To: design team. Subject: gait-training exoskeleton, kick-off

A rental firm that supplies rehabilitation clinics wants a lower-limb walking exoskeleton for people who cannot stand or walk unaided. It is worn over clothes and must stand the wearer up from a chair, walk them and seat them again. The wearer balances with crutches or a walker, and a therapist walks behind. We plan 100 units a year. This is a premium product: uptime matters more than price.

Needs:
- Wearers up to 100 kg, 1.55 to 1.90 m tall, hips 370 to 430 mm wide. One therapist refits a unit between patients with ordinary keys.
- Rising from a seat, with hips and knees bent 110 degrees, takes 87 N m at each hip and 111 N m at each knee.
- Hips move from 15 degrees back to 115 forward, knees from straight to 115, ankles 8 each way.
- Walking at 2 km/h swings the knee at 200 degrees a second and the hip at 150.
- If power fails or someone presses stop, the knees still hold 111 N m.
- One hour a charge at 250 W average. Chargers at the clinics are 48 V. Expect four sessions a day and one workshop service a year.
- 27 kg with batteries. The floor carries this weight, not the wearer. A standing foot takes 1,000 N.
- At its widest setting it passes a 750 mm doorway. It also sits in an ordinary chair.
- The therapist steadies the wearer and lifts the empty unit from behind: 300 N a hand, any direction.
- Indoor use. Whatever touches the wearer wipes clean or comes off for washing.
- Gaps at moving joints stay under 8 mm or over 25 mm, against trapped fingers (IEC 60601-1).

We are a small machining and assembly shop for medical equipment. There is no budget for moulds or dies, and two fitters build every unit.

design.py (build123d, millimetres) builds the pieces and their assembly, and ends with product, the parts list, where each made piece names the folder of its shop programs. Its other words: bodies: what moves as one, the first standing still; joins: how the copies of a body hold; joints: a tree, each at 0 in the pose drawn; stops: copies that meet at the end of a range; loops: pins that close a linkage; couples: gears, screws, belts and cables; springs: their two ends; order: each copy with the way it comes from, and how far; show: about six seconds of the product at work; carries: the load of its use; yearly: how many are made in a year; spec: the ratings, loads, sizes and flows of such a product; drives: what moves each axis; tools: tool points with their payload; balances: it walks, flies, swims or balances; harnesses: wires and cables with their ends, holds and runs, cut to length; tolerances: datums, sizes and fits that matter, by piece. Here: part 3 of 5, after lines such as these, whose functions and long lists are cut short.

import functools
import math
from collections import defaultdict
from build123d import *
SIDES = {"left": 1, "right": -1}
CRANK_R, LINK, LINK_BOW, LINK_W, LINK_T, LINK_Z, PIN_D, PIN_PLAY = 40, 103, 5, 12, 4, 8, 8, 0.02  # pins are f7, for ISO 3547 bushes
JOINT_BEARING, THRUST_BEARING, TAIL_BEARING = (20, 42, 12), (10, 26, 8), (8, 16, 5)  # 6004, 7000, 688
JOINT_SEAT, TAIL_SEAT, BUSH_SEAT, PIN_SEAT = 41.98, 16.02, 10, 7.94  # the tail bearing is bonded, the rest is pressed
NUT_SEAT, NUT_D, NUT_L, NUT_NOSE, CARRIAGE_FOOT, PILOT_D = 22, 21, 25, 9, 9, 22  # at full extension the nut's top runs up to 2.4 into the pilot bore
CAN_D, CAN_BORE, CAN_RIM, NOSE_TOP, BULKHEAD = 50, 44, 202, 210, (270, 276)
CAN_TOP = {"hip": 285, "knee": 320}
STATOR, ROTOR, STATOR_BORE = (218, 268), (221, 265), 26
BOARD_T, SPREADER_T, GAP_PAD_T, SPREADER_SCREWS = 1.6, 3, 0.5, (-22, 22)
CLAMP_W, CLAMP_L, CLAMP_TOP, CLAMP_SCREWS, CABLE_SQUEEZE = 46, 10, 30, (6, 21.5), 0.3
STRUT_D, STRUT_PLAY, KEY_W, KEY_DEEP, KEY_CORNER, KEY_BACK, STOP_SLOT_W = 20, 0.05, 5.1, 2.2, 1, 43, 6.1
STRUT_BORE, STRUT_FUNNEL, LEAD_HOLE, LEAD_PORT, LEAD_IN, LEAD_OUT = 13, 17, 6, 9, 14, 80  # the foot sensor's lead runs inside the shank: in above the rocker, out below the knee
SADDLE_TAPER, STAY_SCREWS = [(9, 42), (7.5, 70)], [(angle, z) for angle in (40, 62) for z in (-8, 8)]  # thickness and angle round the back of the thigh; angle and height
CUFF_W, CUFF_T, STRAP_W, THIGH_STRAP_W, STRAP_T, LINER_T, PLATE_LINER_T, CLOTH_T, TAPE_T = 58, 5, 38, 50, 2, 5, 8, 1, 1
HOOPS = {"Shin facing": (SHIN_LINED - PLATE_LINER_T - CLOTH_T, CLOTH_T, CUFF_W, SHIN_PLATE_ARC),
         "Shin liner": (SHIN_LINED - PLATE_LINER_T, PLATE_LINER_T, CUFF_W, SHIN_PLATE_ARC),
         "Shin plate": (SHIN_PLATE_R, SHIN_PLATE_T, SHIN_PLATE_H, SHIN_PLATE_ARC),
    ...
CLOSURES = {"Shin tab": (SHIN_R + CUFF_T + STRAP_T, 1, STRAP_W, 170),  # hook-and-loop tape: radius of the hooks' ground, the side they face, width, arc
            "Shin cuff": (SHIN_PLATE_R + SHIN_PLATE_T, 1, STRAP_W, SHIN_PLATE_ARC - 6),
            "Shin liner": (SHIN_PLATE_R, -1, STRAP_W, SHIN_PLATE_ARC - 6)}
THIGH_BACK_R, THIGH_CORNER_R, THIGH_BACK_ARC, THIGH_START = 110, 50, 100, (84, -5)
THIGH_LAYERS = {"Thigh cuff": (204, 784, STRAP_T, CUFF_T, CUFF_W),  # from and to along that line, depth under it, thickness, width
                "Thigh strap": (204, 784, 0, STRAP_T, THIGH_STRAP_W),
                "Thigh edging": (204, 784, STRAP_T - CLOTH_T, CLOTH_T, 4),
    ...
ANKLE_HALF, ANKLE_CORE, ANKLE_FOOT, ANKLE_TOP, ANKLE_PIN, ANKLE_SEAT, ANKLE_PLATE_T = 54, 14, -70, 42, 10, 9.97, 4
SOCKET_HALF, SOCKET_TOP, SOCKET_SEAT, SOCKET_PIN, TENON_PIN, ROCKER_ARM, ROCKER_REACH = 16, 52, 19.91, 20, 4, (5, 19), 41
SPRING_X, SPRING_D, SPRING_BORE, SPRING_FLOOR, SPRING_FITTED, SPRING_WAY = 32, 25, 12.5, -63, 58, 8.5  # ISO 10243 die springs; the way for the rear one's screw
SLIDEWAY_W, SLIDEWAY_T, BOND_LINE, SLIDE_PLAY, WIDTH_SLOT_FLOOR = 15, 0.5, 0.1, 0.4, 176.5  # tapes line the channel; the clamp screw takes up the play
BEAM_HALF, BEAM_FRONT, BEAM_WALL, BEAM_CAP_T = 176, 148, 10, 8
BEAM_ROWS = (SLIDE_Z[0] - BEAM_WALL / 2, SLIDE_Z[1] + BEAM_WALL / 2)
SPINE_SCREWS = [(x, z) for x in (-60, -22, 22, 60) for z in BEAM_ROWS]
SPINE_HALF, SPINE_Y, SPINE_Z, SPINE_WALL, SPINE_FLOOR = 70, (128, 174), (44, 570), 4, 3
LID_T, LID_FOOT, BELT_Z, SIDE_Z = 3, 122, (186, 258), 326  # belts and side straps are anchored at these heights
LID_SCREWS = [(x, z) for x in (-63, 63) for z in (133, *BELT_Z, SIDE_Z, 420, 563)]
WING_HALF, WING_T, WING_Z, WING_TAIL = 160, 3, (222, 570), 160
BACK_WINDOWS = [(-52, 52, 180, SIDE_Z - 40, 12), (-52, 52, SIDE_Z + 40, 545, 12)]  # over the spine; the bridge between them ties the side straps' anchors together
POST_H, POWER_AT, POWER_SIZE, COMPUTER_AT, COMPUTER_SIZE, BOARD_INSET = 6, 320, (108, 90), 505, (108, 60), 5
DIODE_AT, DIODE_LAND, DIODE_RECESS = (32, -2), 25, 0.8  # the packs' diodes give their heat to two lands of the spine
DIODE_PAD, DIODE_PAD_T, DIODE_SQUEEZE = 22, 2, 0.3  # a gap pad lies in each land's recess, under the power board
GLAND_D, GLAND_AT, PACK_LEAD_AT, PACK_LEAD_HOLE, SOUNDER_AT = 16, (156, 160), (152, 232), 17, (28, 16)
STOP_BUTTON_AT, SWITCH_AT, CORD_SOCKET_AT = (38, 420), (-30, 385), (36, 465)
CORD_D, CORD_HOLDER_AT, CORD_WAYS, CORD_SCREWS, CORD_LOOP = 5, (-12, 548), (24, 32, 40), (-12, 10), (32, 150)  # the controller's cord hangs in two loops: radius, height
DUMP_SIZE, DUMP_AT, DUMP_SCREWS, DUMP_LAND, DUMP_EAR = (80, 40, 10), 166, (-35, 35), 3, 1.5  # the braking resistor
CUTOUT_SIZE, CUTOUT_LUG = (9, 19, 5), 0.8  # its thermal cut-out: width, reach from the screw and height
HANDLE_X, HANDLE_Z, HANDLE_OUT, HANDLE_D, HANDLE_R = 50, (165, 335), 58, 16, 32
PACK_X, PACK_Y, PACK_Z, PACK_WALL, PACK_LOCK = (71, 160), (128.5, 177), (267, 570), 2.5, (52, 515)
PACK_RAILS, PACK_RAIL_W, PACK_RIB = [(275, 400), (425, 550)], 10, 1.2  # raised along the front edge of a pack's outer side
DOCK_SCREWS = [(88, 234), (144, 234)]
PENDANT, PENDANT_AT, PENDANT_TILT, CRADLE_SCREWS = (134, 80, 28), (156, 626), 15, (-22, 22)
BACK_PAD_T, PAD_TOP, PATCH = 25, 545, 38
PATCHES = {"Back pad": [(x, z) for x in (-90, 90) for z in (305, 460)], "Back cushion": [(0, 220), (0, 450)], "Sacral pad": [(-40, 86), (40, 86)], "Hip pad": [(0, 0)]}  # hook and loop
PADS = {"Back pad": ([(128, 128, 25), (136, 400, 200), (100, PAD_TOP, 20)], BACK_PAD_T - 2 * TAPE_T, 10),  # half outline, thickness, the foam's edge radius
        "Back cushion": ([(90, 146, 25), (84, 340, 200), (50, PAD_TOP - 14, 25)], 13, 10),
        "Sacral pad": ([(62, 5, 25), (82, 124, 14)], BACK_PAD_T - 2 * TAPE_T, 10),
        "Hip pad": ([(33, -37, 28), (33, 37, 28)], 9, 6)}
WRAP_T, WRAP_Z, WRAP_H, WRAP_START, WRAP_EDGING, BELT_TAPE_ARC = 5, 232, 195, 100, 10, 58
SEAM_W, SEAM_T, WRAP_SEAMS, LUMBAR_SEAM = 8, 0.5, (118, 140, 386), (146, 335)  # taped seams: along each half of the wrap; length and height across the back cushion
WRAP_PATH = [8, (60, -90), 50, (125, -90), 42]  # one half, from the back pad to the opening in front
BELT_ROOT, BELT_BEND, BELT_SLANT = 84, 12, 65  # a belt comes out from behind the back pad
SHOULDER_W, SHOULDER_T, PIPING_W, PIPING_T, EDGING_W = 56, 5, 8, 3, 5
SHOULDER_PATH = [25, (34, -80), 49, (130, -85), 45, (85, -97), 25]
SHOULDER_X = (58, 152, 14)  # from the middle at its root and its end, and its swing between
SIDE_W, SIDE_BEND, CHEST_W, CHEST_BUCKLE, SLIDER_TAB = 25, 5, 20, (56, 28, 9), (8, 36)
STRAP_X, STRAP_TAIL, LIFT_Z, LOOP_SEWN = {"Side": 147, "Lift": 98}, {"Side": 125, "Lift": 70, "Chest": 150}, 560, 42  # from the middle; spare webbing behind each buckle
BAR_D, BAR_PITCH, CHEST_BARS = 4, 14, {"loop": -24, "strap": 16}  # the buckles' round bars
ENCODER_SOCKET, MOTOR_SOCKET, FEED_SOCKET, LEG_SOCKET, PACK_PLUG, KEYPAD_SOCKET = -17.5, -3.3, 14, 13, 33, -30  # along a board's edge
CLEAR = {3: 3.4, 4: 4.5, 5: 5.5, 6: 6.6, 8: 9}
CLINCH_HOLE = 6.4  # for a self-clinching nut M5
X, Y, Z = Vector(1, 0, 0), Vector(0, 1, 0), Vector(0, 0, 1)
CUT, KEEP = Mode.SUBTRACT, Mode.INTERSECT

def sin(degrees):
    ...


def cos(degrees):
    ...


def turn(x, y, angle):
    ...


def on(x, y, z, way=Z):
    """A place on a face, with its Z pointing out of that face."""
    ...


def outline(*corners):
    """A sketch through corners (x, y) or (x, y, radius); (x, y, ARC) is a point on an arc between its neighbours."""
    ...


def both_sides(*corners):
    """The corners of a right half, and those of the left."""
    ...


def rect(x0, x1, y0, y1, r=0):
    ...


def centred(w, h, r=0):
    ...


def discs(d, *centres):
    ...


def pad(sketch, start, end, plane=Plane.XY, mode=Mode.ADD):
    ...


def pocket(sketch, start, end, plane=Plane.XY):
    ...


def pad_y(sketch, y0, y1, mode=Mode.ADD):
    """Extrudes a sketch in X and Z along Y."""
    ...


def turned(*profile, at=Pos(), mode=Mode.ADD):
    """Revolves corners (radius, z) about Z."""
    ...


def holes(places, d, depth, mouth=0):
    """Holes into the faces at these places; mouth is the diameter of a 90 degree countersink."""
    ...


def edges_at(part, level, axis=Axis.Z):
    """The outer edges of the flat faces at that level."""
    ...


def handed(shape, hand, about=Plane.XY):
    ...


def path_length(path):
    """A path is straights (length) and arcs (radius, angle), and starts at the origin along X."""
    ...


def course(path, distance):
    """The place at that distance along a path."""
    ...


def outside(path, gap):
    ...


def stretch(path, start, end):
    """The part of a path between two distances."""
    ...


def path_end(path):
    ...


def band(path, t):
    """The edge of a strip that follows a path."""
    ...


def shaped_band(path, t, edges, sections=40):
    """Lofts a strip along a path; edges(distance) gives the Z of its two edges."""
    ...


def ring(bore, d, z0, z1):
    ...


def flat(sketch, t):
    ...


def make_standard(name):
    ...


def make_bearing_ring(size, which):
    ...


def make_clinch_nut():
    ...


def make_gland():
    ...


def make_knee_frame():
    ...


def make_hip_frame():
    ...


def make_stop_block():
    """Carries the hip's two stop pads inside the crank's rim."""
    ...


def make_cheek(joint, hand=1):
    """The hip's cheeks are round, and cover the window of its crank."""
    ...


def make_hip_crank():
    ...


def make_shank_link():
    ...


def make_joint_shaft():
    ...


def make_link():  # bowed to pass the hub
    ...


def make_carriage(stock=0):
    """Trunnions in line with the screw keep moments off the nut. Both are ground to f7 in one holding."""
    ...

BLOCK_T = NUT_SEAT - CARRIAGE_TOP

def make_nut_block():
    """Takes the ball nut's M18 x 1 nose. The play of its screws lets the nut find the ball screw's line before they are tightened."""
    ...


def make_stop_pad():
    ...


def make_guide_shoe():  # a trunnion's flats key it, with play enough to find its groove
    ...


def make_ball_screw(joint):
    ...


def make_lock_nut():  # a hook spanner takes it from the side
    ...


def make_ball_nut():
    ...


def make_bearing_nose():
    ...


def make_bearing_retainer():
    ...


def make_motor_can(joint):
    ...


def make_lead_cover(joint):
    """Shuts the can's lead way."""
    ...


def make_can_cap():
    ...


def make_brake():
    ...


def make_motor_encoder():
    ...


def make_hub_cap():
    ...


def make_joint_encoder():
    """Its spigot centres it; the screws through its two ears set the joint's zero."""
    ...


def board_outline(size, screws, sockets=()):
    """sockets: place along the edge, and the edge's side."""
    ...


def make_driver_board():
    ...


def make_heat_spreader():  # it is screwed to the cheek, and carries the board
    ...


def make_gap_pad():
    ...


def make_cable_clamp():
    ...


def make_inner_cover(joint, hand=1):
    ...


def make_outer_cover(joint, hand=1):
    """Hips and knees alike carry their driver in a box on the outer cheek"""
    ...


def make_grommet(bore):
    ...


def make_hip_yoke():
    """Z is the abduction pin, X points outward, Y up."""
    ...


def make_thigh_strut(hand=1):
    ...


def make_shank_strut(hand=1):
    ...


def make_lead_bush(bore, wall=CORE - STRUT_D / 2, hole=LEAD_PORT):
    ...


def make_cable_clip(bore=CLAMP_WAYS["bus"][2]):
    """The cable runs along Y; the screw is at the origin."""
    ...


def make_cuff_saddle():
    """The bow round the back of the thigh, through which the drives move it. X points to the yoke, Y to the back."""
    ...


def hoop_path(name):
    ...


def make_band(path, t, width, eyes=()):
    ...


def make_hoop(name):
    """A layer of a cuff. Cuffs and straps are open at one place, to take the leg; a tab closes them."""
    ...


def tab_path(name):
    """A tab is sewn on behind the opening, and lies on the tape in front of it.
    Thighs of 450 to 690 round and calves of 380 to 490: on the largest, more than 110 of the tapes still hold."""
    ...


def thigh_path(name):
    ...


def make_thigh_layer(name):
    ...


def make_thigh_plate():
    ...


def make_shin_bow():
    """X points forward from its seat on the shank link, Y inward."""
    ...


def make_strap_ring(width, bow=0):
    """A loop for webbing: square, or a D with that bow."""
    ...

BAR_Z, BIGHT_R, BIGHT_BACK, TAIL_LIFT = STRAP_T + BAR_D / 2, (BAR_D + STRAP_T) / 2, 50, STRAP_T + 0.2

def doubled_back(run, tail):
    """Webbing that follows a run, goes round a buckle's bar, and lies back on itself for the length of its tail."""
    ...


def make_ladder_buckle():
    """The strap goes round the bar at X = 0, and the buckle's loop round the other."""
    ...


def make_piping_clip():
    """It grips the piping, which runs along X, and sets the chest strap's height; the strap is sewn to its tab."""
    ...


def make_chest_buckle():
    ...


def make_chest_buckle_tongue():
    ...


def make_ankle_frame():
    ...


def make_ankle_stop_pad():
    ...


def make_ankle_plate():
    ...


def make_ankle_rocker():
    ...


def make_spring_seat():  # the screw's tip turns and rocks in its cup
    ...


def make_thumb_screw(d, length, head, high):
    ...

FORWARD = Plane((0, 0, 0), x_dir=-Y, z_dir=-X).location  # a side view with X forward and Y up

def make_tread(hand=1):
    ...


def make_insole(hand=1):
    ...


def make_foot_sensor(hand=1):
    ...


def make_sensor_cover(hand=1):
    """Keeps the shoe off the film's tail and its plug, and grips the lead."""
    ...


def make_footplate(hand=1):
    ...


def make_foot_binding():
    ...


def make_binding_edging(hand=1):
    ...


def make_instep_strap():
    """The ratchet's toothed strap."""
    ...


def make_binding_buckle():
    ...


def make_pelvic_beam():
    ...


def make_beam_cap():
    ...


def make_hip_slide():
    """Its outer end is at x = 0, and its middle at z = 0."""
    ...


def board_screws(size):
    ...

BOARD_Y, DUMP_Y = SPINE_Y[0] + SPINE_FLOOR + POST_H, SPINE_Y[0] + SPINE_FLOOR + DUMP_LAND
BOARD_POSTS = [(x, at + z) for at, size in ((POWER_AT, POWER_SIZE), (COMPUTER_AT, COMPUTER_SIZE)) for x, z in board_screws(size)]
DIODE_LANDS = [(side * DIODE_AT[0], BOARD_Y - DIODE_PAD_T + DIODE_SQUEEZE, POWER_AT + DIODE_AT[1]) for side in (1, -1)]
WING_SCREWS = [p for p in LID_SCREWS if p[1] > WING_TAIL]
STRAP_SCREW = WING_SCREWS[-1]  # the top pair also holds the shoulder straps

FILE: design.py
def make_spine():
    """The rigid back: a tray for the electronics, with a foot that bolts to the pelvic beam."""
    with BuildPart() as part:
        floor, wall, boss = SPINE_Y[0] + SPINE_FLOOR, SPINE_HALF - SPINE_WALL, SPINE_HALF - 12
        pad_y(rect(-SPINE_HALF, SPINE_HALF, *SPINE_Z, 6), *SPINE_Y)
        pad_y(rect(-SPINE_HALF, SPINE_HALF, SPINE_Z[0], LID_FOOT), BEAM_FRONT, SPINE_Y[1], CUT)
        low, *between, high = sorted({z for _, z in LID_SCREWS})
        bosses = [p for z in between for p in ((wall, z - 15, 7), (boss, z - 5, 4), (boss, z + 5, 4), (wall, z + 15, 7))]
        pad_y(outline(*both_sides((boss - 6, LID_FOOT + 5, 7), (wall, low + 16, 7), *bosses, (wall, high - 12, 7), (boss - 4, high, 7))), floor, SPINE_Y[1], CUT)
        pad_y(rect(-boss, boss, BEAM_ROWS[0] + 10, BEAM_ROWS[1] - 10, 8), floor + 2, BEAM_FRONT, CUT)
        pad_y(discs(7, *BOARD_POSTS), floor, BOARD_Y)
        holes([on(x, BOARD_Y, z, Y) for x, z in BOARD_POSTS], 3, 6.5)
        for x, y, z in DIODE_LANDS:
            pad_y(Pos(x, z) * centred(DIODE_LAND, DIODE_LAND, 8), floor, y + DIODE_RECESS)
            pad_y(Pos(x, z) * centred(DIODE_PAD + 0.2, DIODE_PAD + 0.2, 7), y, BOARD_Y, CUT)
        pad_y(Pos(0, DUMP_AT) * centred(*DUMP_SIZE[:2], 3), floor, DUMP_Y)
        holes([on(x, DUMP_Y, DUMP_AT, Y) for x in DUMP_SCREWS], 4, SPINE_FLOOR + DUMP_LAND)
        holes([on(x, SPINE_Y[1], z, Y) for x, z in LID_SCREWS] + [on(x, SPINE_Y[0], z, -Y) for x, z in WING_SCREWS], 4, 12.5)
        holes([on(x, SPINE_Y[0], z, -Y) for x, z in SPINE_SCREWS], CLEAR[5], BEAM_FRONT - SPINE_Y[0])
        holes([on(x, SPINE_Y[0], z, -Y) for x, z in SPINE_SCREWS], 10, 6)
        holes([on(side * SPINE_HALF, *GLAND_AT, X * side) for side in (1, -1)], GLAND_D, SPINE_WALL)  # M16 x 1.5 for a cable gland
        holes([on(side * SPINE_HALF, *PACK_LEAD_AT, X * side) for side in (1, -1)], PACK_LEAD_HOLE, SPINE_WALL + 1)
        holes([on(x, PENDANT_AT[0] - 16, SPINE_Z[1]) for x in CRADLE_SCREWS], 4, SPINE_Z[1] - high)
    return part.part


HANDLE_SCREWS = [(side * HANDLE_X, z) for side in (1, -1) for z in HANDLE_Z]
HOLDER_SCREWS, HOLDER_FOOT = [(CORD_HOLDER_AT[0], CORD_HOLDER_AT[1] + z) for z in CORD_SCREWS], 4


def spine_lid_outline():
    with BuildSketch() as sketch:
        add(rect(-SPINE_HALF, SPINE_HALF, LID_FOOT, SPINE_Z[1], 6))
        add(discs(CLEAR[4], *LID_SCREWS), mode=CUT)
        add(discs(CLEAR[6], *HANDLE_SCREWS), mode=CUT)
        add(discs(12.3, CORD_SOCKET_AT), mode=CUT)
        add(discs(16.2, STOP_BUTTON_AT), mode=CUT)  # IEC 60947-5-1 hole for a 16 mm operator
        with Locations((SOUNDER_AT[0], COMPUTER_AT + SOUNDER_AT[1])), GridLocations(1, 7, 1, 4):
            SlotOverall(28, 3.5, mode=CUT)
        with Locations(SWITCH_AT):
            Rectangle(19.2, 12.9, mode=CUT)
    return sketch.sketch


def make_spine_lid():
    with BuildPart() as part:
        pad(spine_lid_outline(), 0, LID_T)
        holes([on(side * PACK_LOCK[0], PACK_LOCK[1], LID_T) for side in (1, -1)], CLINCH_HOLE, LID_T)
        holes([on(*p, LID_T) for p in HOLDER_SCREWS], 4, LID_T)
    return part.part


WING_HOLES = WING_SCREWS + [(side * x, z) for side in (1, -1) for x, z in DOCK_SCREWS]


def back_plate_outline():
    with BuildSketch() as sketch:
        add(outline(*both_sides((SPINE_HALF + 6, WING_TAIL, 6), (SPINE_HALF + 6, WING_Z[0], 6), (WING_HALF, WING_Z[0], 6), (WING_HALF, WING_Z[1], 6))))
        for window in BACK_WINDOWS:
            add(rect(*window), mode=CUT)
        add(discs(CLEAR[4], *WING_HOLES), mode=CUT)
    return sketch.sketch


def make_back_plate():
    with BuildPart() as part:
        pad(back_plate_outline(), 0, WING_T)
        holes([on(*p, WING_T) for p in STRAP_STUDS], 4, WING_T)
    return part.part


def make_handle():
    with BuildPart() as part:
        span = HANDLE_Z[1] - HANDLE_Z[0]
        with BuildLine() as line:
            FilletPolyline((0, 0, 0), (0, HANDLE_OUT, 0), (0, HANDLE_OUT, span), (0, 0, span), radius=HANDLE_R)
        sweep(Plane.XZ * discs(HANDLE_D), line.line)
        holes([on(0, 0, z, -Y) for z in (0, span)], 6, 16)
    return part.part


def pack_outline(inset=0):
    (x0, x1), (y0, y1) = PACK_X, PACK_Y
    return outline((x0 + inset, y0 + inset, 3), (x1 - inset, y0 + inset, 3), (x1 - inset, y1 - inset, 12 - inset), (x0 + inset, y1 - inset, 3))


PACK_SOCKET, PACK_FOOT, PACK_CAP, PACK_SPIGOT, PACK_TAB_T, CELL_CUSHION_T = (108, PACK_LEAD_AT[0]), 25, 8, 6, 6, 5  # the deep foot keeps an unscrewed pack upright
CELL_TOP = PACK_Z[1] - PACK_CAP - PACK_SPIGOT - CELL_CUSHION_T


def make_battery_case(hand=1):
    with BuildPart() as part:
        x, z = PACK_LOCK
        pad(pack_outline(), PACK_Z[0], PACK_Z[1] - PACK_CAP)
        pad(pack_outline(3.3), PACK_Z[0] - PACK_FOOT, PACK_Z[0])
        chamfer(edges_at(part, PACK_Z[0] - PACK_FOOT), 1)
        pad_y(rect(x - 10, PACK_X[0] + 24, z - 15, z + 15, 6), PACK_Y[1], PACK_Y[1] + PACK_TAB_T)
        for k in range(5):  # finger ribs
            pad(rect(PACK_Y[0] + PACK_RAIL_W + 7, PACK_Y[1] - 13, z - 16 * k - 20, z - 16 * k - 15, 2), PACK_X[1], PACK_X[1] + PACK_RIB, Plane.YZ)
        for span in PACK_RAILS:
            pad(rect(PACK_Y[0] + 4, PACK_Y[0] + 4 + PACK_RAIL_W, *span, 2), PACK_X[1], PACK_X[1] + PACK_RIB, Plane.YZ)
        pocket(pack_outline(PACK_WALL), PACK_Z[0] + PACK_WALL, PACK_Z[1])
        for x0, x1 in ((PACK_X[0] + 6, PACK_SOCKET[0] - 18), (PACK_SOCKET[0] + 18, PACK_X[1] - 6)):
            pocket(rect(x0, x1, PACK_Y[0] + 6, PACK_Y[1] - 6, 6), PACK_Z[0] - PACK_FOOT + PACK_WALL, PACK_Z[1])
        pocket(centred(30.6, 16.6, 2), PACK_Z[0] - PACK_FOOT, PACK_Z[1], Plane((*PACK_SOCKET, 0)))
        holes([on(x, PACK_Y[1] + PACK_TAB_T, z, Y)], CLEAR[6], PACK_TAB_T)
    return handed(part.part, hand, Plane.YZ)


def make_battery_cap(hand=1):
    with BuildPart() as part:
        pad(pack_outline(), PACK_Z[1] - PACK_CAP, PACK_Z[1])
        fillet(edges_at(part, PACK_Z[1]), 2.5)
        pad(pack_outline(PACK_WALL + 0.15), PACK_Z[1] - PACK_CAP - PACK_SPIGOT, PACK_Z[1] - PACK_CAP)
        pocket(pack_outline(2 * PACK_WALL + 2), PACK_Z[1] - PACK_CAP - PACK_SPIGOT, PACK_Z[1] - PACK_WALL)
    return handed(part.part, hand, Plane.YZ)


def make_cell_pack():
    with BuildPart() as part:
        x = sum(PACK_X) / 2 - PACK_SOCKET[0]
        pad(rect(x - 40, x + 40, -20, 20, 9), PACK_Z[0] + PACK_WALL, CELL_TOP)
        pad(centred(30, 16, 2), PACK_Z[0] - PACK_FOOT, PACK_Z[0] + PACK_WALL)
    return part.part


def make_cell_cushion():
    return flat(pack_outline(PACK_WALL + 0.5), CELL_CUSHION_T)


def make_dock_plug():
    with BuildPart() as part:
        pad(centred(30, 16, 2), WING_Z[0] + 3, PACK_Z[0] - PACK_FOOT)
    return part.part


def make_battery_dock(hand=1):
    with BuildPart() as part:
        pad(pack_outline(), WING_Z[0], PACK_Z[0])
        pad(rect(PACK_X[0] + 6, PACK_X[1] - 6, SPINE_Y[0], PACK_Y[0]), WING_Z[0] + 3, PACK_Z[0])
        pocket(pack_outline(3), WING_Z[0] + 3, PACK_Z[0])
        pad_y(discs(11, *DOCK_SCREWS), PACK_Y[0], SPINE_Y[0] + 13)
        pad(centred(35, 21, 2), WING_Z[0] + 3, WING_Z[0] + 6, Plane((*PACK_SOCKET, 0)))
        pocket(centred(30.3, 16.3, 2), WING_Z[0] + 3, PACK_Z[0], Plane((*PACK_SOCKET, 0)))
        holes([on(x, SPINE_Y[0], z, -Y) for x, z in DOCK_SCREWS], 5, 10)  # for heat-set inserts
        mouth = SPINE_HALF - SPINE_WALL - 1  # a sleeve keeps the leads off the spine's wall
        pad(discs(PACK_LEAD_HOLE - 0.6, PACK_LEAD_AT), mouth, PACK_X[0], Plane.YZ)
        pocket(discs(13, PACK_LEAD_AT), mouth, PACK_X[0] + 3, Plane.YZ)
    return handed(part.part, hand, Plane.YZ)


def make_power_board():
    return flat(board_outline(POWER_SIZE, board_screws(POWER_SIZE), [(LEG_SOCKET, -1), (-LEG_SOCKET, -1)]), BOARD_T)


def make_diode_pad():  # heat-conducting silicone, 3 W/m K
    return flat(centred(DIODE_PAD, DIODE_PAD, 7), DIODE_PAD_T)


def make_computer_board():
    return flat(board_outline(COMPUTER_SIZE, board_screws(COMPUTER_SIZE)), BOARD_T)


def make_braking_resistor():  # the spine is its heat sink
    with BuildPart() as part:
        length, width, high = DUMP_SIZE
        pad(centred(length, width, 3), 0, DUMP_EAR)
        pad(centred(length - 20, width, 1), 0, high)
        holes([on(x, 0, DUMP_EAR) for x in DUMP_SCREWS], CLEAR[4], DUMP_EAR)
    return part.part


def make_thermal_cutout():  # its lug lies under one of the resistor's screws
    with BuildPart() as part:
        width, reach, high = CUTOUT_SIZE
        pad(rect(-width / 2, width / 2, -width / 2, reach, 2), 0, CUTOUT_LUG)
        pad(rect(-width / 2, width / 2, 6, reach, 2), 0, high)
        holes([on(0, 0, CUTOUT_LUG)], CLEAR[4], CUTOUT_LUG)
    return part.part


CORD_SOCKET_ENDS = -10, 13


def make_cord_socket():  # IEC 61076-2-101
    with BuildPart() as part:
        pad(discs(12), *CORD_SOCKET_ENDS)
        pad(outline(*(turn(8.65, 0, 60 * k) for k in range(6))), 0, 3.5)
    return part.part


def make_cord_holder():
    """The cord's loops snap into its three ways from above."""
    with BuildPart() as part:
        pad(rect(-6, 6, CORD_SCREWS[0] - 6, CORD_SCREWS[1] + 6, 4), 0, HOLDER_FOOT)
        pad(rect(-4, 4, -7, 4, 1.5), HOLDER_FOOT, CORD_WAYS[-1] + 5)
        for z in CORD_WAYS:
            holes([on(4, 0, z, X)], CORD_D - CABLE_SQUEEZE, 8)
            pocket(rect(-5, 5, 0, 5), z - 0.4 * CORD_D, z + 0.4 * CORD_D)
        holes([on(0, y, HOLDER_FOOT) for y in CORD_SCREWS], CLEAR[4], HOLDER_FOOT)
    return part.part


def make_stop_button():
    with BuildPart() as part:
        turned((0, -19), (8, -19), (8, 0), (11, 0), (11, 4), (7, 4), (7, 10), (15, 10, 1), (15, 19, 5), (0, 19))
    return part.part


def make_power_switch():
    with BuildPart() as part:
        pad(centred(7.8, 4.8), -17.1, -11)
        pad(centred(19, 12.7), -11, 0)
        pad(centred(21, 15), 0, 2)
        pad_y(outline((-8.3, 2), (8.3, 2), (8.3, 5), (-8.3, 3)), -5, 5)
    return part.part


FROM_BEHIND = Plane((0, 0, 0), x_dir=-X, z_dir=Y).location
CUTOUT_PLACE = Pos(DUMP_SCREWS[1], DUMP_Y + DUMP_EAR, DUMP_AT) * FROM_BEHIND
PENDANT_PLACE = Pos(0, *PENDANT_AT) * Rot(PENDANT_TILT, 0, 0) * FROM_BEHIND  # its keys face the therapist
PENDANT_LEAD, CORD_HOLE, PENDANT_WALL, CRADLE_T = on(48, -PENDANT[1] / 2, -3, -Y), 8, 5, 6  # the cord leaves the lower edge
HOLD_MAGNET, HOLD_MAGNETS = (15, 3), [(0, -20), (0, 3)]  # two pairs keep the controller in its cradle


def make_controller_case():
    with BuildPart() as part:
        w, h, t = PENDANT
        pad(centred(w, h, 12), -t / 2, t / 2)
        fillet(edges_at(part, -t / 2), 5)
        pocket(centred(w - 2 * PENDANT_WALL, h - 2 * PENDANT_WALL, 7), 3 - t / 2, t / 2)
        holes([PENDANT_LEAD], CORD_HOLE, PENDANT_WALL)
        pocket(centred(w - 4, h - 4, 10), t / 2 - 2, t / 2)
        pad(discs(HOLD_MAGNET[0] + 5, *HOLD_MAGNETS), 3 - t / 2, HOLD_MAGNET[1] + 2 - t / 2)
        holes([on(*p, -t / 2, -Z) for p in HOLD_MAGNETS], HOLD_MAGNET[0] + 0.3, HOLD_MAGNET[1])
    return part.part


def make_keypad():
    with BuildPart() as part:
        w, h, t = PENDANT
        pad(centred(w - 4.4, h - 4.4, 9.8), t / 2 - 2, t / 2)
        pad(centred(w - 16, h - 16, 4), 0, t / 2 - 2)
        pocket(rect(-52, 22, -8, 30, 2), t / 2 - 0.8, t / 2)
        pad(discs(12, *((x, -23) for x in range(-45, 16, 20)), (44, 21), (44, 3)), t / 2, t / 2 + 1.5)
        pad(Pos(PENDANT_LEAD.position.X, -10) * centred(10, 10, 1), -7, 0)
    return part.part


def make_controller_cradle():
    with BuildPart() as part:
        w, h, t = PENDANT
        y, z = PENDANT_AT[0], SPINE_Z[1]
        pad(rect(-30, 30, y - 24, y + 18, 4), z, z + CRADLE_T)
        pad(rect(-12, 12, y - 2, y + 18, 3), z + CRADLE_T, z + 20)
        pad(rect(-14, 14, -h / 2 - 4, -h / 2 + 8, 2), -t / 2 - 3, t / 2 + 3.3, Plane(PENDANT_PLACE))
        pad(rect(-14, 14, -h / 2 - 4, 14, 2), -t / 2 - CRADLE_T, -t / 2, Plane(PENDANT_PLACE))
        pocket(centred(w, h), -t / 2, t / 2 + 0.3, Plane(PENDANT_PLACE))
        holes([PENDANT_PLACE * on(*p, -t / 2) for p in HOLD_MAGNETS], HOLD_MAGNET[0] + 0.3, HOLD_MAGNET[1])
        holes([on(x, y - 16, z + CRADLE_T) for x in CRADLE_SCREWS], CLEAR[4], CRADLE_T)
    return part.part


# ================================================================ harness
def cushion(name, inset):
    half, t, edge = PADS[name]
    with BuildSketch() as sketch:
        add(outline(*both_sides(*half)))
        if inset:
            offset(amount=-inset)
    with BuildPart() as part:
        pad(sketch.sketch, 0, t - inset)
        fillet(edges_at(part, t - inset), edge + CLOTH_T - inset)
    return part.part


PAD_POCKET, PAD_POCKETS = (14, 6), [(x, z) for x, z in WING_HOLES if z < PAD_TOP and abs(x) < 120]  # room for screw heads


def make_pad(name):
    with BuildPart() as part:
        add(cushion(name, CLOTH_T))
        if name == "Back pad":
            holes([on(*p, 0, -Z) for p in PAD_POCKETS], *PAD_POCKET)
    return part.part


def make_pad_cover(name):
    with BuildPart() as part:
        add(cushion(name, 0))
        add(cushion(name, CLOTH_T), mode=CUT)
    return part.part


def shoulder_middle(distance):
    share = distance / path_length(SHOULDER_PATH)
    return SHOULDER_X[0] + (SHOULDER_X[1] - SHOULDER_X[0]) * share + SHOULDER_X[2] * sin(360 * share)


def shoulder_edges(distance):
    return shoulder_middle(distance) - SHOULDER_W / 2, shoulder_middle(distance) + SHOULDER_W / 2


def make_shoulder_strap(hand=1):
    with BuildPart() as part:
        shaped_band(SHOULDER_PATH, SHOULDER_T, shoulder_edges, 60)
        holes([on(STRAP_SCREW[1] - PAD_TOP, SHOULDER_T, STRAP_SCREW[0], Y)], CLEAR[4], 2 * SHOULDER_T)
    return handed(part.part, hand)


PAD_RUN, PIPING_RUN, EDGING_RUN = SHOULDER_PATH[2:6], [(130, -67), SHOULDER_PATH[4], (85, -70)], [*SHOULDER_PATH[3:5], (85, -70)]
PAD_FROM, PIPING_FROM = path_length(SHOULDER_PATH[:2]), path_length(SHOULDER_PATH[:4]) - path_length(PIPING_RUN[:1])

SHOULDER_LAYERS = {"Shoulder pad": (PAD_RUN, PAD_FROM, -(SHOULDER_T + LINER_T) / 2, LINER_T, SHOULDER_W - 2),  # stretch of the strap, its start, offset, thickness, width
                   "Shoulder facing": (PAD_RUN, PAD_FROM, -(SHOULDER_T + CLOTH_T) / 2 - LINER_T, CLOTH_T, SHOULDER_W - 2),
                   "Strap piping": (PIPING_RUN, PIPING_FROM, (SHOULDER_T + PIPING_T) / 2, PIPING_T, PIPING_W),  # the chest strap is set along it
                   "Shoulder edging": (EDGING_RUN, path_length(SHOULDER_PATH[:3]), (SHOULDER_T + CLOTH_T) / 2, CLOTH_T, EDGING_W)}


def shoulder_layer(name):
    """Path, thickness and edges of a layer that follows a shoulder strap."""
    run, start, gap, t, width = SHOULDER_LAYERS[name]
    path = outside(run, gap)

    def edges(distance):
        middle = shoulder_middle(start + distance * path_length(run) / path_length(path))
        return middle - width / 2, middle + width / 2

    return path, t, edges


def make_shoulder_layer(name, hand=1):
    with BuildPart() as part:
        shaped_band(*shoulder_layer(name))
    return handed(part.part, hand)


BELT_R = WRAP_PATH[1][0] + (WRAP_T + STRAP_T) / 2
BELT_SPAN = ((BELT_R - BELT_BEND) * (1 - cos(BELT_SLANT)) + BACK_PAD_T - STRAP_T) / sin(BELT_SLANT)
BELT_PATH = [BELT_ROOT, (BELT_BEND, -BELT_SLANT), BELT_SPAN, (BELT_R, BELT_SLANT - 90), *outside(WRAP_PATH[2:], (WRAP_T + STRAP_T) / 2)]
WRAP = Pos(WRAP_START, SPINE_Y[0] - WING_T - BACK_PAD_T - WRAP_T / 2)
BELT_END = WRAP * course(WRAP_PATH, path_length(WRAP_PATH)) * Pos(0, (WRAP_T + STRAP_T) / 2)
BELT = BELT_END * course(BELT_PATH, path_length(BELT_PATH)).inverse()
BELT_EYE = STRAP_SCREW[0] - BELT.position.X
EDGING_PATH = outside(WRAP_PATH[2:], (WRAP_T + CLOTH_T) / 2)
BELT_FACE = WRAP_PATH[3][0] + WRAP_T / 2 + STRAP_T
# The halves butt on a waist of 965. On a slimmer one, down to 700, the left laps over the right, and its lap tapes hold on the hooks; up to 1150 the tabs bridge the gap.
BELT_TAPES = {"hook": [WRAP_PATH[-1] - 2, (BELT_FACE + TAPE_T / 2, 90), WRAP_PATH[2] - 4],
              "loop": [WRAP_PATH[-1] - 2, (BELT_FACE + 1.5 * TAPE_T, BELT_TAPE_ARC)],
              "lap": [WRAP_PATH[-1] - 2, (WRAP_PATH[3][0] - (WRAP_T + TAPE_T) / 2, 90), WRAP_PATH[2] - 4]}
BELT_TAB_BEND = (BELT_FACE + 2 * TAPE_T + STRAP_T / 2, BELT_TAPE_ARC + 4)
BELT_TAB_PATH = [BELT_TAB_BEND, 2 * (BELT_END.position.X + WRAP_PATH[-1]), BELT_TAB_BEND]
SHOULDER_ROOT = FORWARD * Pos(SHOULDER_T / 2 + STRAP_T + WING_T - SPINE_Y[0], PAD_TOP) * Rot(0, 0, 90)  # on its doubler
# Each shoulder strap carries two ladder buckles in sewn loops. A side strap and a lift strap run from studs of the back plate through them, and end in free tails.
ON_SHOULDER, LOOP_FREE, TURNED_ROUND = (SHOULDER_T + STRAP_T) / 2, 9, Rot(0, 180, 0)
BUCKLE_AT = {"Side": course(SHOULDER_PATH, path_length(SHOULDER_PATH[:6]) + LOOP_FREE + BAR_PITCH) * Pos(0, ON_SHOULDER),  # X points to the stud
             "Lift": course(SHOULDER_PATH, path_length(SHOULDER_PATH[:3]) - LOOP_FREE - BAR_PITCH) * Pos(0, ON_SHOULDER) * TURNED_ROUND}
LOOP_RUNS = {name: [(r + ON_SHOULDER, -math.degrees(LOOP_SEWN / (r + ON_SHOULDER))), LOOP_FREE] for name, (r, _) in (("Side", SHOULDER_PATH[5]), ("Lift", SHOULDER_PATH[3]))}
SIDE_TURN, SIDE_BAR, STUD_IN = -180 - sum(step[1] for step in SHOULDER_PATH if isinstance(step, tuple)), (SHOULDER_ROOT * BUCKLE_AT["Side"]).position, 12
SIDE_SPAN = (SPINE_Y[0] - WING_T - STRAP_T / 2 - SIDE_BAR.Y - SIDE_BEND * (1 - cos(SIDE_TURN))) / sin(SIDE_TURN)
SIDE_FOOT = SIDE_BAR.Z - SIDE_SPAN * cos(SIDE_TURN) - SIDE_BEND * sin(SIDE_TURN) - SIDE_Z + STUD_IN
STRAP_RUNS = {"Side": [SIDE_FOOT, (SIDE_BEND, SIDE_TURN), SIDE_SPAN],
              "Lift": outside(stretch(SHOULDER_PATH, LIFT_Z - STUD_IN - PAD_TOP, path_length(SHOULDER_PATH[:3]) - LOOP_FREE - BAR_PITCH), ON_SHOULDER)}
STUD_AT = {"Side": (STRAP_X["Side"], SIDE_Z), "Lift": (STRAP_X["Lift"], LIFT_Z)}
STRAP_STUDS = [(side * x, z) for x, z in STUD_AT.values() for side in (1, -1)]
CHEST_AT = path_length(SHOULDER_PATH[:4]) + SHOULDER_PATH[4] / 2
CHEST_HALF = shoulder_middle(CHEST_AT)
CHEST_SLANT = math.degrees(math.atan(shoulder_middle(CHEST_AT + 0.5) - shoulder_middle(CHEST_AT - 0.5)))
CHEST_RUNS = {name: [CHEST_HALF - SLIDER_TAB[0] - abs(bar)] for name, bar in CHEST_BARS.items()}
WEBBING = {**{f"{name} strap": (doubled_back(run, STRAP_TAIL[name]), STRAP_T, SIDE_W, [(STUD_IN, 0, CLEAR[4])]) for name, run in STRAP_RUNS.items()},  # path, thickness, width, eyes
           **{f"{name} buckle loop": (doubled_back(run, LOOP_SEWN), STRAP_T, SIDE_W) for name, run in LOOP_RUNS.items()},
           "Chest loop": (doubled_back(CHEST_RUNS["loop"], LOOP_SEWN), STRAP_T, CHEST_W),
           "Shin tab": (tab_path("Shin tab"), STRAP_T, STRAP_W),
           "Thigh tab": (tab_path("Thigh tab"), STRAP_T, THIGH_STRAP_W, [(path_length([(THIGH_BACK_R + STRAP_T / 2, angle)]), z, CLEAR[4]) for angle, z in STAY_SCREWS])}
CHEST_PATH, CHEST_FOLD = doubled_back(CHEST_RUNS["strap"], 12), (BIGHT_R, -180)


def make_torso_wrap():
    return make_band(WRAP_PATH, WRAP_T, WRAP_H)


def make_wrap_edging():
    return make_band(EDGING_PATH, CLOTH_T, WRAP_EDGING)


def make_torso_belt():
    return make_band(BELT_PATH, STRAP_T, STRAP_W, [(BELT_EYE, 0, CLEAR[4])])


def make_belt_tab():
    return make_band(BELT_TAB_PATH, STRAP_T, STRAP_W)


def make_chest_strap():
    """Behind the buckle's tongue its tail folds over at 45 degrees, and hangs."""
    half, roll = CHEST_W / 2, path_length([CHEST_FOLD])
    fold, shift, wide = path_end(CHEST_PATH) * Pos(half + 1, 0), roll * cos(45), half / cos(45)
    with BuildPart() as crease:
        shaped_band([CHEST_FOLD], STRAP_T, lambda s: (s - wide, s + wide), 12)
    with BuildPart() as part:
        face, end = Plane(fold * Plane.XZ.location), shift + STRAP_TAIL["Chest"]
        pad(band(CHEST_PATH, STRAP_T), -half, half)
        pad(outline((-half - 1, -half), (-half, -half), (half, half), (-half - 1, half)), -STRAP_T / 2, STRAP_T / 2, face)
        add(fold * Rot(0, 45, 0) * crease.part)
        pad(outline((shift - half, shift - half), (shift + half, shift + half), (shift + half, end), (shift - half, end)), -STRAP_T / 2, STRAP_T / 2, face.offset(2 * BIGHT_R))
    return part.part


def doubler_outline():
    """Under a shoulder strap's root, round its screw"""
    with BuildSketch() as sketch:
        add(rect(-STRAP_W / 2, STRAP_W / 2, PAD_TOP - STRAP_SCREW[1], WING_Z[1] - STRAP_SCREW[1], 1))
        Circle(CLEAR[4] / 2, mode=CUT)
    return sketch.sketch


def make_strap_doubler():
    return flat(doubler_outline(), STRAP_T)


# ================================================================ the pieces
MAKERS, PIECES = {}, {}
HARD_ALLOY, ALLOY, SHEET_ALLOY = "aluminium 7075-T6", "aluminium 6061-T6", "aluminium 5052-H32"
ANODISED, PRINTED, CLOTH, PADDING, RUBBER = "#2b2c30 anodised aluminium", "#232427 plastic", "#17171a fabric", "#2e2f34 fabric", "#303133 rubber"


def made(name, material, finish, maker, *words, **more):
    MAKERS[name] = functools.partial(maker, *words)
    PIECES[name] = {"folder": name.lower().replace(" ", "_"), "material": material, "finish": finish, **more}


def bought(name, sold_as, maker, *words, **more):
    MAKERS[name] = functools.partial(maker, *words)
    PIECES[name] = {"bought": sold_as, **more}


def thread(male, d, pitch, start, end):
    return {"male": male, "d": d, "pitch": pitch, "from": [0, 0, start], "to": [0, 0, end]}


made("Hip frame", HARD_ALLOY, ANODISED, make_hip_frame)
made("Knee frame", HARD_ALLOY, ANODISED, make_knee_frame)
made("Hip crank", HARD_ALLOY, ANODISED, make_hip_crank)
made("Shank link", HARD_ALLOY, ANODISED, make_shank_link)
made("Joint shaft", "stainless steel 303", "stainless steel", make_joint_shaft)
made("Output link", "alloy steel 42CrMo4", "blackened steel", make_link)
made("Nut carriage", "alloy steel 42CrMo4", "blackened steel", make_carriage)
made("Nut block", HARD_ALLOY, ANODISED, make_nut_block, threads=[thread(False, 18, 1, BLOCK_T, 0)])
made("Guide shoe", "phosphor bronze", "bronze", make_guide_shoe)
made("Stop block", HARD_ALLOY, ANODISED, make_stop_block)
made("Stop pad", "PA12", PRINTED, make_stop_pad)
made("Bearing nose", HARD_ALLOY, ANODISED, make_bearing_nose)
made("Bearing retainer", "alloy steel 42CrMo4", "blackened steel", make_bearing_retainer)
made("Can cap", "PA12", PRINTED, make_can_cap)
made("Hub cap", "PA12", PRINTED, make_hub_cap)
made("Driver board", "FR4", "green", make_driver_board)
made("Heat spreader", SHEET_ALLOY, "aluminium", make_heat_spreader)
made("Thermal pad", "silicone", "grey rubber", make_gap_pad)
made("Cable clamp", "PA12", PRINTED, make_cable_clamp)
made("Cable clip", "PA12", PRINTED, make_cable_clip)
made("Hip yoke", HARD_ALLOY, ANODISED, make_hip_yoke)
made("Cuff saddle", HARD_ALLOY, ANODISED, make_cuff_saddle)
LAYERS = {"liner": ("foam", PADDING), "pad": ("foam", PADDING), "facing": ("fabric", PADDING), "plate": (SHEET_ALLOY, ANODISED), "cuff": ("fabric", PADDING),
          "edging": ("fabric", CLOTH), "strap": ("fabric", CLOTH), "piping": ("fabric", "#1f9fd8 fabric")}  # facings and covers are coated cloth, and wipe clean; torso wrap, shoulder straps, thigh cuffs and foot bindings are faced with it too
for name in HOOPS:
    made(name, *LAYERS[name.split()[1]], make_hoop, name)
for name, (*_, width) in THIGH_LAYERS.items():
    if name.endswith("tape"):
        bought(name, f"hook-and-loop tape {width} x {path_length(thigh_path(name.replace('hook', 'loop'))):.0f}", make_thigh_layer, name, finish=CLOTH, material="fabric")
    elif name == "Thigh plate":
        made(name, "ABS", "black plastic", make_thigh_plate)
    else:
        made(name, *LAYERS[name.split()[1]], make_thigh_layer, name)
made("Shin bow", HARD_ALLOY, ANODISED, make_shin_bow)
made("Ankle frame", HARD_ALLOY, ANODISED, make_ankle_frame)
made("Ankle stop pad", "PA12", PRINTED, make_ankle_stop_pad)
made("Ankle plate", SHEET_ALLOY, ANODISED, make_ankle_plate)
made("Ankle rocker", HARD_ALLOY, ANODISED, make_ankle_rocker,
     threads=[{"male": False, "d": 8, "pitch": 1.25, "from": [x, ROCKER_ARM[1], 0], "to": [x, ROCKER_ARM[0], 0]} for x in (SPRING_X, -SPRING_X)])
made("Spring seat", "stainless steel 303", "stainless steel", make_spring_seat)
made("Foot binding", "fabric", PADDING, make_foot_binding)
made("Pelvic beam", ALLOY, ANODISED, make_pelvic_beam)
made("Beam cap", ALLOY, ANODISED, make_beam_cap)
made("Hip slide", HARD_ALLOY, "#47484c anodised aluminium", make_hip_slide)
made("Spine", ALLOY, ANODISED, make_spine)
made("Spine lid", SHEET_ALLOY, ANODISED, make_spine_lid)
made("Back plate", ALLOY, ANODISED, make_back_plate)
made("Handle", "aluminium 6061-T4", ANODISED, make_handle)
made("Cell cushion", "rubber EPDM", RUBBER, make_cell_cushion)
made("Power board", "FR4", "green", make_power_board)
made("Diode thermal pad", "silicone", "grey rubber", make_diode_pad)
made("Computer board", "FR4", "green", make_computer_board)
made("Controller case", "PA12", PRINTED, make_controller_case)
made("Controller cradle", "PA12", PRINTED, make_controller_cradle)
made("Cord holder", "PA12", PRINTED, make_cord_holder)
for name in PADS:
    made(name, "foam", "grey foam", make_pad, name)
    made(f"{name} cover", "fabric", CLOTH if name == "Back pad" else PADDING, make_pad_cover, name)
made("Torso wrap", "fabric", CLOTH, make_torso_wrap)
made("Wrap edging", "fabric", PADDING, make_wrap_edging)
SEAMS = {"Wrap seam": centred(SEAM_W, WRAP_H - 2 * WRAP_EDGING), "Lumbar seam": centred(LUMBAR_SEAM[0], SEAM_W)}
for name, shape in SEAMS.items():
    made(name, "fabric", PADDING if name == "Wrap seam" else CLOTH, flat, shape, SEAM_T)
made("Torso belt", "fabric", PADDING, make_torso_belt)
made("Belt tab", "fabric", PADDING, make_belt_tab)
made("Chest strap", "fabric", CLOTH, make_chest_strap)
made("Strap doubler", "fabric", CLOTH, make_strap_doubler)
for name, sizes in WEBBING.items():
    made(name, "fabric", CLOTH, make_band, *sizes)
for letter, hand in (("A", 1), ("B", -1)):  # A faces outward on the left hip and the right knee, B on the other two
    made(f"Cheek {letter}", HARD_ALLOY, ANODISED, make_cheek, "knee", hand)
    made(f"Hip cheek {letter}", HARD_ALLOY, ANODISED, make_cheek, "hip", hand)
    made(f"Inner cover {letter}", "PA12", PRINTED, make_inner_cover, "knee", hand)
    made(f"Outer cover {letter}", "PA12", PRINTED, make_outer_cover, "knee", hand)
    made(f"Hip inner cover {letter}", "PA12", PRINTED, make_inner_cover, "hip", hand)
    made(f"Hip outer cover {letter}", "PA12", PRINTED, make_outer_cover, "hip", hand)
for letter, hand in (("A", 1), ("B", -1)):  # a flap's two edges
    made(f"Binding edging {letter}", "fabric", CLOTH, make_binding_edging, hand)
for side, hand in SIDES.items():
    made(f"Thigh strut {side}", HARD_ALLOY, ANODISED, make_thigh_strut, hand)
    made(f"Shank strut {side}", "alloy steel 42CrMo4", "blackened steel", make_shank_strut, hand)
    made(f"Footplate {side}", SHEET_ALLOY, ANODISED, make_footplate, hand)
    made(f"Tread {side}", "rubber NR", "black rubber", make_tread, hand)
    made(f"Insole {side}", "rubber NR", RUBBER, make_insole, hand)
    made(f"Battery case {side}", "PA12", PRINTED, make_battery_case, hand)
    made(f"Battery cap {side}", "PA12", PRINTED, make_battery_cap, hand)
    made(f"Battery dock {side}", "PA12", PRINTED, make_battery_dock, hand)
    made(f"Shoulder strap {side}", "fabric", PADDING, make_shoulder_strap, -hand)
    for name in SHOULDER_LAYERS:
        made(f"{name} {side}", *LAYERS[name.split()[1]], make_shoulder_layer, name, -hand)
    made(f"Sensor cover {side}", "PA12", PRINTED, make_sensor_cover, hand)
    bought(f"Foot sensor {side}", f"force-sensing insole film, toe and heel zones, with tail and socket, {side}", make_foot_sensor, hand, finish="black plastic", material="PET", grams=22)

STEEL = {"finish": "steel", "material": "bearing steel 100Cr6"}
BALL_SCREW = "ball screw 12 x 2.5, 6.5 kN dynamic, 9 kN static, end machined to drawing"
MOTOR = "frameless brushless servo motor 44 x 50, 48 V 250 W, 0.55 N m rated, 1.8 N m peak"
BRAKE, ENCODER, ANGLE_SENSOR = "permanent-magnet power-off brake 24 V 8 W 2.2 N m", "absolute on-axis magnetic motor encoder 5 V, 14 bit SSI", "absolute magnetic joint encoder 5 V"
for joint in CAN_TOP:
    made(f"{joint.title()} motor can", ALLOY, "#3a3b3f anodised aluminium", make_motor_can, joint)
    made(f"{joint.title()} lead cover", "PA12", "#3a3b3f plastic", make_lead_cover, joint)
    bought(f"{joint.title()} ball screw", BALL_SCREW, make_ball_screw, joint, threads=[thread(True, 10, 0.75, NOSE_TOP - 1, NOSE_TOP + 7)], **STEEL)
bought("Ball nut", BALL_SCREW, make_ball_nut, threads=[thread(True, 18, 1, 0, -NUT_NOSE)], **STEEL)
bought("Motor stator", MOTOR, ring, STATOR_BORE, CAN_BORE - 0.06, *STATOR, finish="copper", material="electrical steel M270-35A", grams=310)
bought("Motor rotor", MOTOR, ring, TAIL_BEARING[0] + 0.04, STATOR_BORE - 1, *ROTOR, grams=140, **STEEL)
bought("Knee brake", BRAKE, make_brake, finish="blackened steel", material="steel C45", grams=260)
bought("Brake hub", BRAKE, ring, TAIL_BEARING[0] - 0.02, 16, 2, 14, grams=15, **STEEL)
bought("Motor encoder", ENCODER, make_motor_encoder, finish="black plastic", material=ALLOY, grams=12)
bought("Joint encoder", ANGLE_SENSOR, make_joint_encoder, finish="#3a3b3f anodised aluminium", material=ALLOY, grams=10)
bought("Cap insert", "INSERT M3x4", ring, 3, 4, -4, 0)
bought("Dock insert", "INSERT M4x8", ring, 4, 5, -8, 0)
bought("Encoder magnet", "MAGNET 6x3", ring, 0, 6, 0, 3)  # magnetised across its diameter
bought("Controller magnet", "MAGNET 15x3", ring, 0, HOLD_MAGNET[0], 0, HOLD_MAGNET[1])
bought("Clinch nut", "CLINCH M5", make_clinch_nut)
for race in ("inner", "outer"):
    bought(f"Joint bearing {race}", "ball bearing 6004-2RS 20 x 42 x 12", make_bearing_ring, JOINT_BEARING, race, grams={"inner": 22, "outer": 46}[race], **STEEL)
    bought(f"Thrust bearing {race}", "angular contact ball bearing 7000 AC 10 x 26 x 8, paired", make_bearing_ring, THRUST_BEARING, race, grams={"inner": 6, "outer": 13}[race], **STEEL)
    bought(f"Tail bearing {race}", "BEARING 688", make_bearing_ring, TAIL_BEARING, race)
bought("Lock nut", "self-locking slotted bearing nut M10 x 0.75", make_lock_nut, finish="steel", material="steel C45", threads=[thread(False, 10, 0.75, 0, 5.2)])
bought("Crank bush", "wrapped PTFE-lined bush 8 x 10 x 15", ring, PIN_D + 0.02, BUSH_SEAT, -7.5, 7.5, finish="bronze", material="phosphor bronze")
bought("Strap washer", "large washer ISO 7093 4.3 x 12 x 1", ring, 4.3, 12, 0, 1, finish="blackened steel", material="steel C45")
# Two opposed springs give 5.8 N m a degree; knob and screw set the ankle's rest angle, and the lighter classes of this size make it softer.
bought("Ankle spring", "die spring ISO 10243 yellow 25 x 64, 161 N/mm", ring, SPRING_BORE, SPRING_D, 0, SPRING_FITTED, finish="blackened steel", material="spring steel", grams=95)
bought("Slideway tape", "bronze-backed PTFE slideway tape 15 x 0.5", flat, centred(2 * BEAM_HALF - 2, SLIDEWAY_W), SLIDEWAY_T, finish="#3b3f42 plastic", material="phosphor bronze")
for name, (_, _, width, arc) in CLOSURES.items():
    for half in ("hook", "loop"):
        bought(f"{name} {half} tape", f"hook-and-loop tape {width} x {path_length(hoop_path(f'{name} hook tape')):.0f}", make_hoop, f"{name} {half} tape", finish=CLOTH, material="fabric")
for half, path in BELT_TAPES.items():
    bought(f"Belt {half} tape", f"hook-and-loop tape {STRAP_W} x {path_length(BELT_TAPES['hook']):.0f}", make_band, path, TAPE_T, STRAP_W, finish=CLOTH, material="fabric")
for half in ("hook", "loop"):
    bought(f"Pad {half} tape", f"hook-and-loop tape {PATCH} x {PATCH}, self-adhesive", flat, centred(PATCH, PATCH, 8), TAPE_T, finish=CLOTH, material="fabric")
bought("Tenon pin", "spring pin ISO 8752 4 x 26", ring, 2.4, 4, -13, 13, finish="blackened steel", material="spring steel")
bought("Crank pin", "hardened and ground pivot pin 8 f7 x 24", make_standard, f"ISO2338 {PIN_D - PIN_PLAY}x24", **STEEL)
bought("Link bush", "wrapped PTFE-lined bush 8 x 10 x 4", ring, PIN_D + 0.02, BUSH_SEAT, 0, LINK_T, finish="bronze", material="phosphor bronze")
bought("Pivot bush", "wrapped PTFE-lined bush 10 x 12 x 25", ring, ANKLE_PIN + 0.05, ANKLE_PIN + 2, -12.5, 12.5, finish="bronze", material="phosphor bronze")
bought("Grommet", "rubber grommet 10 x 7", make_grommet, 7, finish="black rubber", material="rubber EPDM")
bought("Lead bush", "split rubber cable bush 9 x 2", make_lead_bush, 2, finish="black rubber", material="rubber EPDM")
bought("Strut bush", "split rubber cable bush 6 x 2, for a 3.5 mm wall", make_lead_bush, 2, (STRUT_D - STRUT_BORE) / 2, LEAD_HOLE, finish="black rubber", material="rubber EPDM")
bought("Blind bush", "rubber blanking plug 9", make_lead_bush, 0, finish="black rubber", material="rubber EPDM")
bought("Cord bush", "rubber cable bush 8 x 4.7", make_lead_bush, CORD_D - CABLE_SQUEEZE, PENDANT_WALL, CORD_HOLE, finish="black rubber", material="rubber EPDM")
bought("Cable gland", "GLAND M16", make_gland, finish="black plastic")
bought("Ankle knob", "knurled thumb screw M8 x 40, stainless", make_thumb_screw, 8, 40, 24, 18, finish="chrome", material="stainless steel 303", threads=[thread(True, 8, 1.25, 0, -40)])
bought("Battery thumb screw", "knurled thumb screw DIN 464 M5 x 12", make_thumb_screw, 5, 12, 20, 11.5, finish="blackened steel", material="steel C45", threads=[thread(True, 5, 0.8, 0, -12)])
bought("Strap ring", "square ring for 38 mm webbing", make_strap_ring, STRAP_W, finish="black plastic", material="acetal (POM)")
bought("Thigh ring", "square ring for 50 mm webbing", make_strap_ring, THIGH_STRAP_W, finish="black plastic", material="acetal (POM)")
bought("D-ring", "D-ring for 38 mm webbing", make_strap_ring, STRAP_W, 24, finish="black plastic", material="acetal (POM)")
SIDE_RELEASE, RATCHET_SET = "side-release buckle for 20 mm webbing", "ratchet buckle with 20 mm ladder strap"
bought("Chest buckle", SIDE_RELEASE, make_chest_buckle, finish="#4a4f58 plastic", material="acetal (POM)")
bought("Chest buckle tongue", SIDE_RELEASE, make_chest_buckle_tongue, finish="black plastic", material="acetal (POM)")
bought("Ladder buckle", "ladder-lock buckle for 25 mm webbing", make_ladder_buckle, finish="black plastic", material="acetal (POM)")
bought("Piping clip", "sliding sternum strap clip for 8 mm piping, sew-on", make_piping_clip, finish="black plastic", material="acetal (POM)")
bought("Binding buckle", RATCHET_SET, make_binding_buckle, finish="#55575c plastic", material="PA6-GF30")
bought("Instep strap", RATCHET_SET, make_instep_strap, finish="black plastic", material="TPU")
bought("Braking resistor", "flat aluminium-housed braking resistor 10 ohm 100 W, 500 W for 5 s", make_braking_resistor, finish="aluminium", material=ALLOY, grams=65)
bought("Thermal cut-out", "bimetal thermal cut-out switch with ring lug and leads, normally closed, opens at 60 C, 60 V DC 1 A", make_thermal_cutout, finish="nickel", material="brass C360", grams=4)
bought("Cord socket", "M12 panel socket, 4 poles, with leads", make_cord_socket, finish="nickel", material="brass C360", grams=16, threads=[thread(True, 12, 1.5, 0, CORD_SOCKET_ENDS[0])])
bought("Cell pack", "lithium-ion battery 13S2P 48 V 4 Ah, 30 A peak, with protection board, fuse and thermistor", make_cell_pack, finish="blue plastic", material="PVC", grams=1260)
bought("Dock plug", "blind-mate battery connector, 2 poles 60 V 30 A", make_dock_plug, finish="black plastic", material="PBT-GF30 V0", grams=14)
bought("Stop button", "emergency stop button 16 mm, two normally closed contacts, 60 V 1 A", make_stop_button, finish="red plastic", material="PC", grams=20,
       threads=[thread(True, 16, 1, 0, -8)])
bought("Stop button nut", "ring nut M16 x 1", ring, 16, 21, 0, 4, finish="black plastic", material="PA6", threads=[thread(False, 16, 1, 0, 4)])
bought("Gland nut", "gland lock nut M12 x 1.5", ring, 12, 18, 0, 5, finish="black plastic", material="PA6", threads=[thread(False, 12, 1.5, 0, 5)])
bought("Power switch", "SWITCH rocker", make_power_switch)
bought("Keypad display", "serial display and keypad module 5 V 1 W", make_keypad, finish="#44484f plastic", material="PC", grams=130)
for name, size in {  # screws that are not for setting go in with thread lock; the spring screw has a nylon patch
        "Cheek screw": "ISO10642 M4x12", "Can screw": "ISO10642 M3x8", "Spreader screw": "ISO10642 M3x6", "Nose screw": "ISO7380 M4x35", "Board screw": "ISO7380 M3x8", "Panel screw": "ISO7380 M3x5",
        "Box screw": "ISO7380 M3x20", "Cable clamp screw": "ISO7380 M3x16", "Encoder screw": "ISO4762 M3x12", "Brake screw": "ISO4762 M3x45", "Plate screw": "ISO7380 M4x10",
        "Binding screw": "ISO7380 M4x8", "Bow screw": "ISO7380 M6x30", "Beam screw": "ISO7380 M5x16", "Sleeve clamp screw": "ISO4762 M5x16", "Spine screw": "ISO4762 M5x25",
        "Yoke clamp screw": "ISO4762 M6x30", "Slide screw": "ISO4762 M6x40", "Handle screw": "ISO7380 M6x12", "Abduction clamp screw": "ISO4762 M8x55",
        "Width clamp screw": "ISO4762 M8x10", "Key screw": "ISO4026 M5x8", "Swivel screw": "ISO4026 M6x10", "Spring screw": "ISO4026 M8x20",
        "Knob nut": "ISO4035 M8", "Abduction nut": "ISO7040 M8", "Abduction washer": "ISO7089 M8", "Dowel": "ISO2338 5x35", "Width stop screw": "ISO4026 M6x10",
        "Cover screw": "ISO7380 M4x20", "Anchor screw": "ISO7380 M4x12", "Cuff screw": "ISO10642 M4x20", "Harness screw": "ISO7380 M4x20", "Knuckle pin": "ISO2338 10x40", "Ankle pin": "ISO2338 10x40",
        "Saddle screw": "ISO10642 M6x20", "Carriage screw": "ISO4762 M5x16", "Resistor screw": "ISO7380 M4x6", "Strap stud": "STUD M4x10", "Strap nut": "DIN1587 M4"}.items():
    bought(name, size, make_standard, size, **({"finish": "blackened steel"} if size.startswith(("ISO7380", "ISO10642")) else {}))


# ================================================================ assembly
PLACES, BODIES = defaultdict(list), {"torso": []}
ORDER, JOINS, JOINTS, STOPS, LOOPS, COUPLES, DRIVES, SPRINGS, HARNESSES = ([] for _ in range(9))


def toward(place, way):
    return tuple((place * Pos(way)).position - place.position)


def place(piece, body, where):
    PLACES[piece].append(where)
    BODIES.setdefault(body, []).append(f"{piece}-{len(PLACES[piece])}")
    return BODIES[body][-1]


def join(how, first, *others):
    JOINS.extend([first, other, how] for other in others)
    return first


class Bench:
    """A sub-assembly: its pieces in the order of fitting, with places and ways given in its own frame."""

    def __init__(self, name, frame, body):
        self.name, self.frame, self.body, self.steps = name, frame, body, []

    def step(self, copies, way, travel=None):
        """Without a travel, way is a list of moves from the place outward."""
        moves = {"from": toward(self.frame, way), "travel": travel} if travel else {"path": [toward(self.frame, move) for move in way]}
        self.steps.append({"put": copies, **(moves if self.steps else {})})

    def several(self, piece, places, way=None, travel=40, body=None):
        """Each copy comes from way, or else along its own Z, as a screw does."""
        copies, ways = [place(piece, body or self.body, self.frame * p) for p in places], defaultdict(list)
        for copy, p in zip(copies, places):
            ways[tuple(round(v, 6) for v in (toward(p, Z) if way is None else way))].append(copy)
        for way, alike in ways.items():
            self.step(alike, Vector(way), travel)
        return copies

    def put(self, piece, at=Pos(), way=None, travel=40, body=None):
        return self.several(piece, [at], way, travel, body)[0]

    def bearing(self, piece, at, turns_with, way, travel=40):
        rings = [place(f"{piece} inner", turns_with, self.frame * at), place(f"{piece} outer", self.body, self.frame * at)]
        self.step(rings, way, travel)
        return rings

    def fit(self, other, way, travel=None):
        ORDER.append({"group": other.name, "steps": other.steps})
        self.step([f"@{other.name}"], way, travel)


def upholster(bench, name, at, ground):
    """A covered foam pad, which hook and loop holds to its ground: it pulls off for cleaning."""
    patches = [Pos(*p) for p in PATCHES[name]]
    join("glue", ground, *bench.several("Pad hook tape", [at * p for p in patches]))
    loose = Bench(f"{name.lower()} {len(PLACES[name]) + 1}", bench.frame * at * Pos(0, 0, 2 * TAPE_T), bench.body)
    foam = loose.put(name)
    cover = loose.put(f"{name} cover")
    if name == "Back cushion":
        join("sew", loose.put("Lumbar seam", Pos(0, LUMBAR_SEAM[1], PADS[name][1])), cover)
    join("glue", foam, cover, *loose.several("Pad loop tape", [p * Pos(0, 0, -TAPE_T) for p in patches], -Z))
    bench.fit(loose, Vector(toward(at, Z)), 40)
    return cover
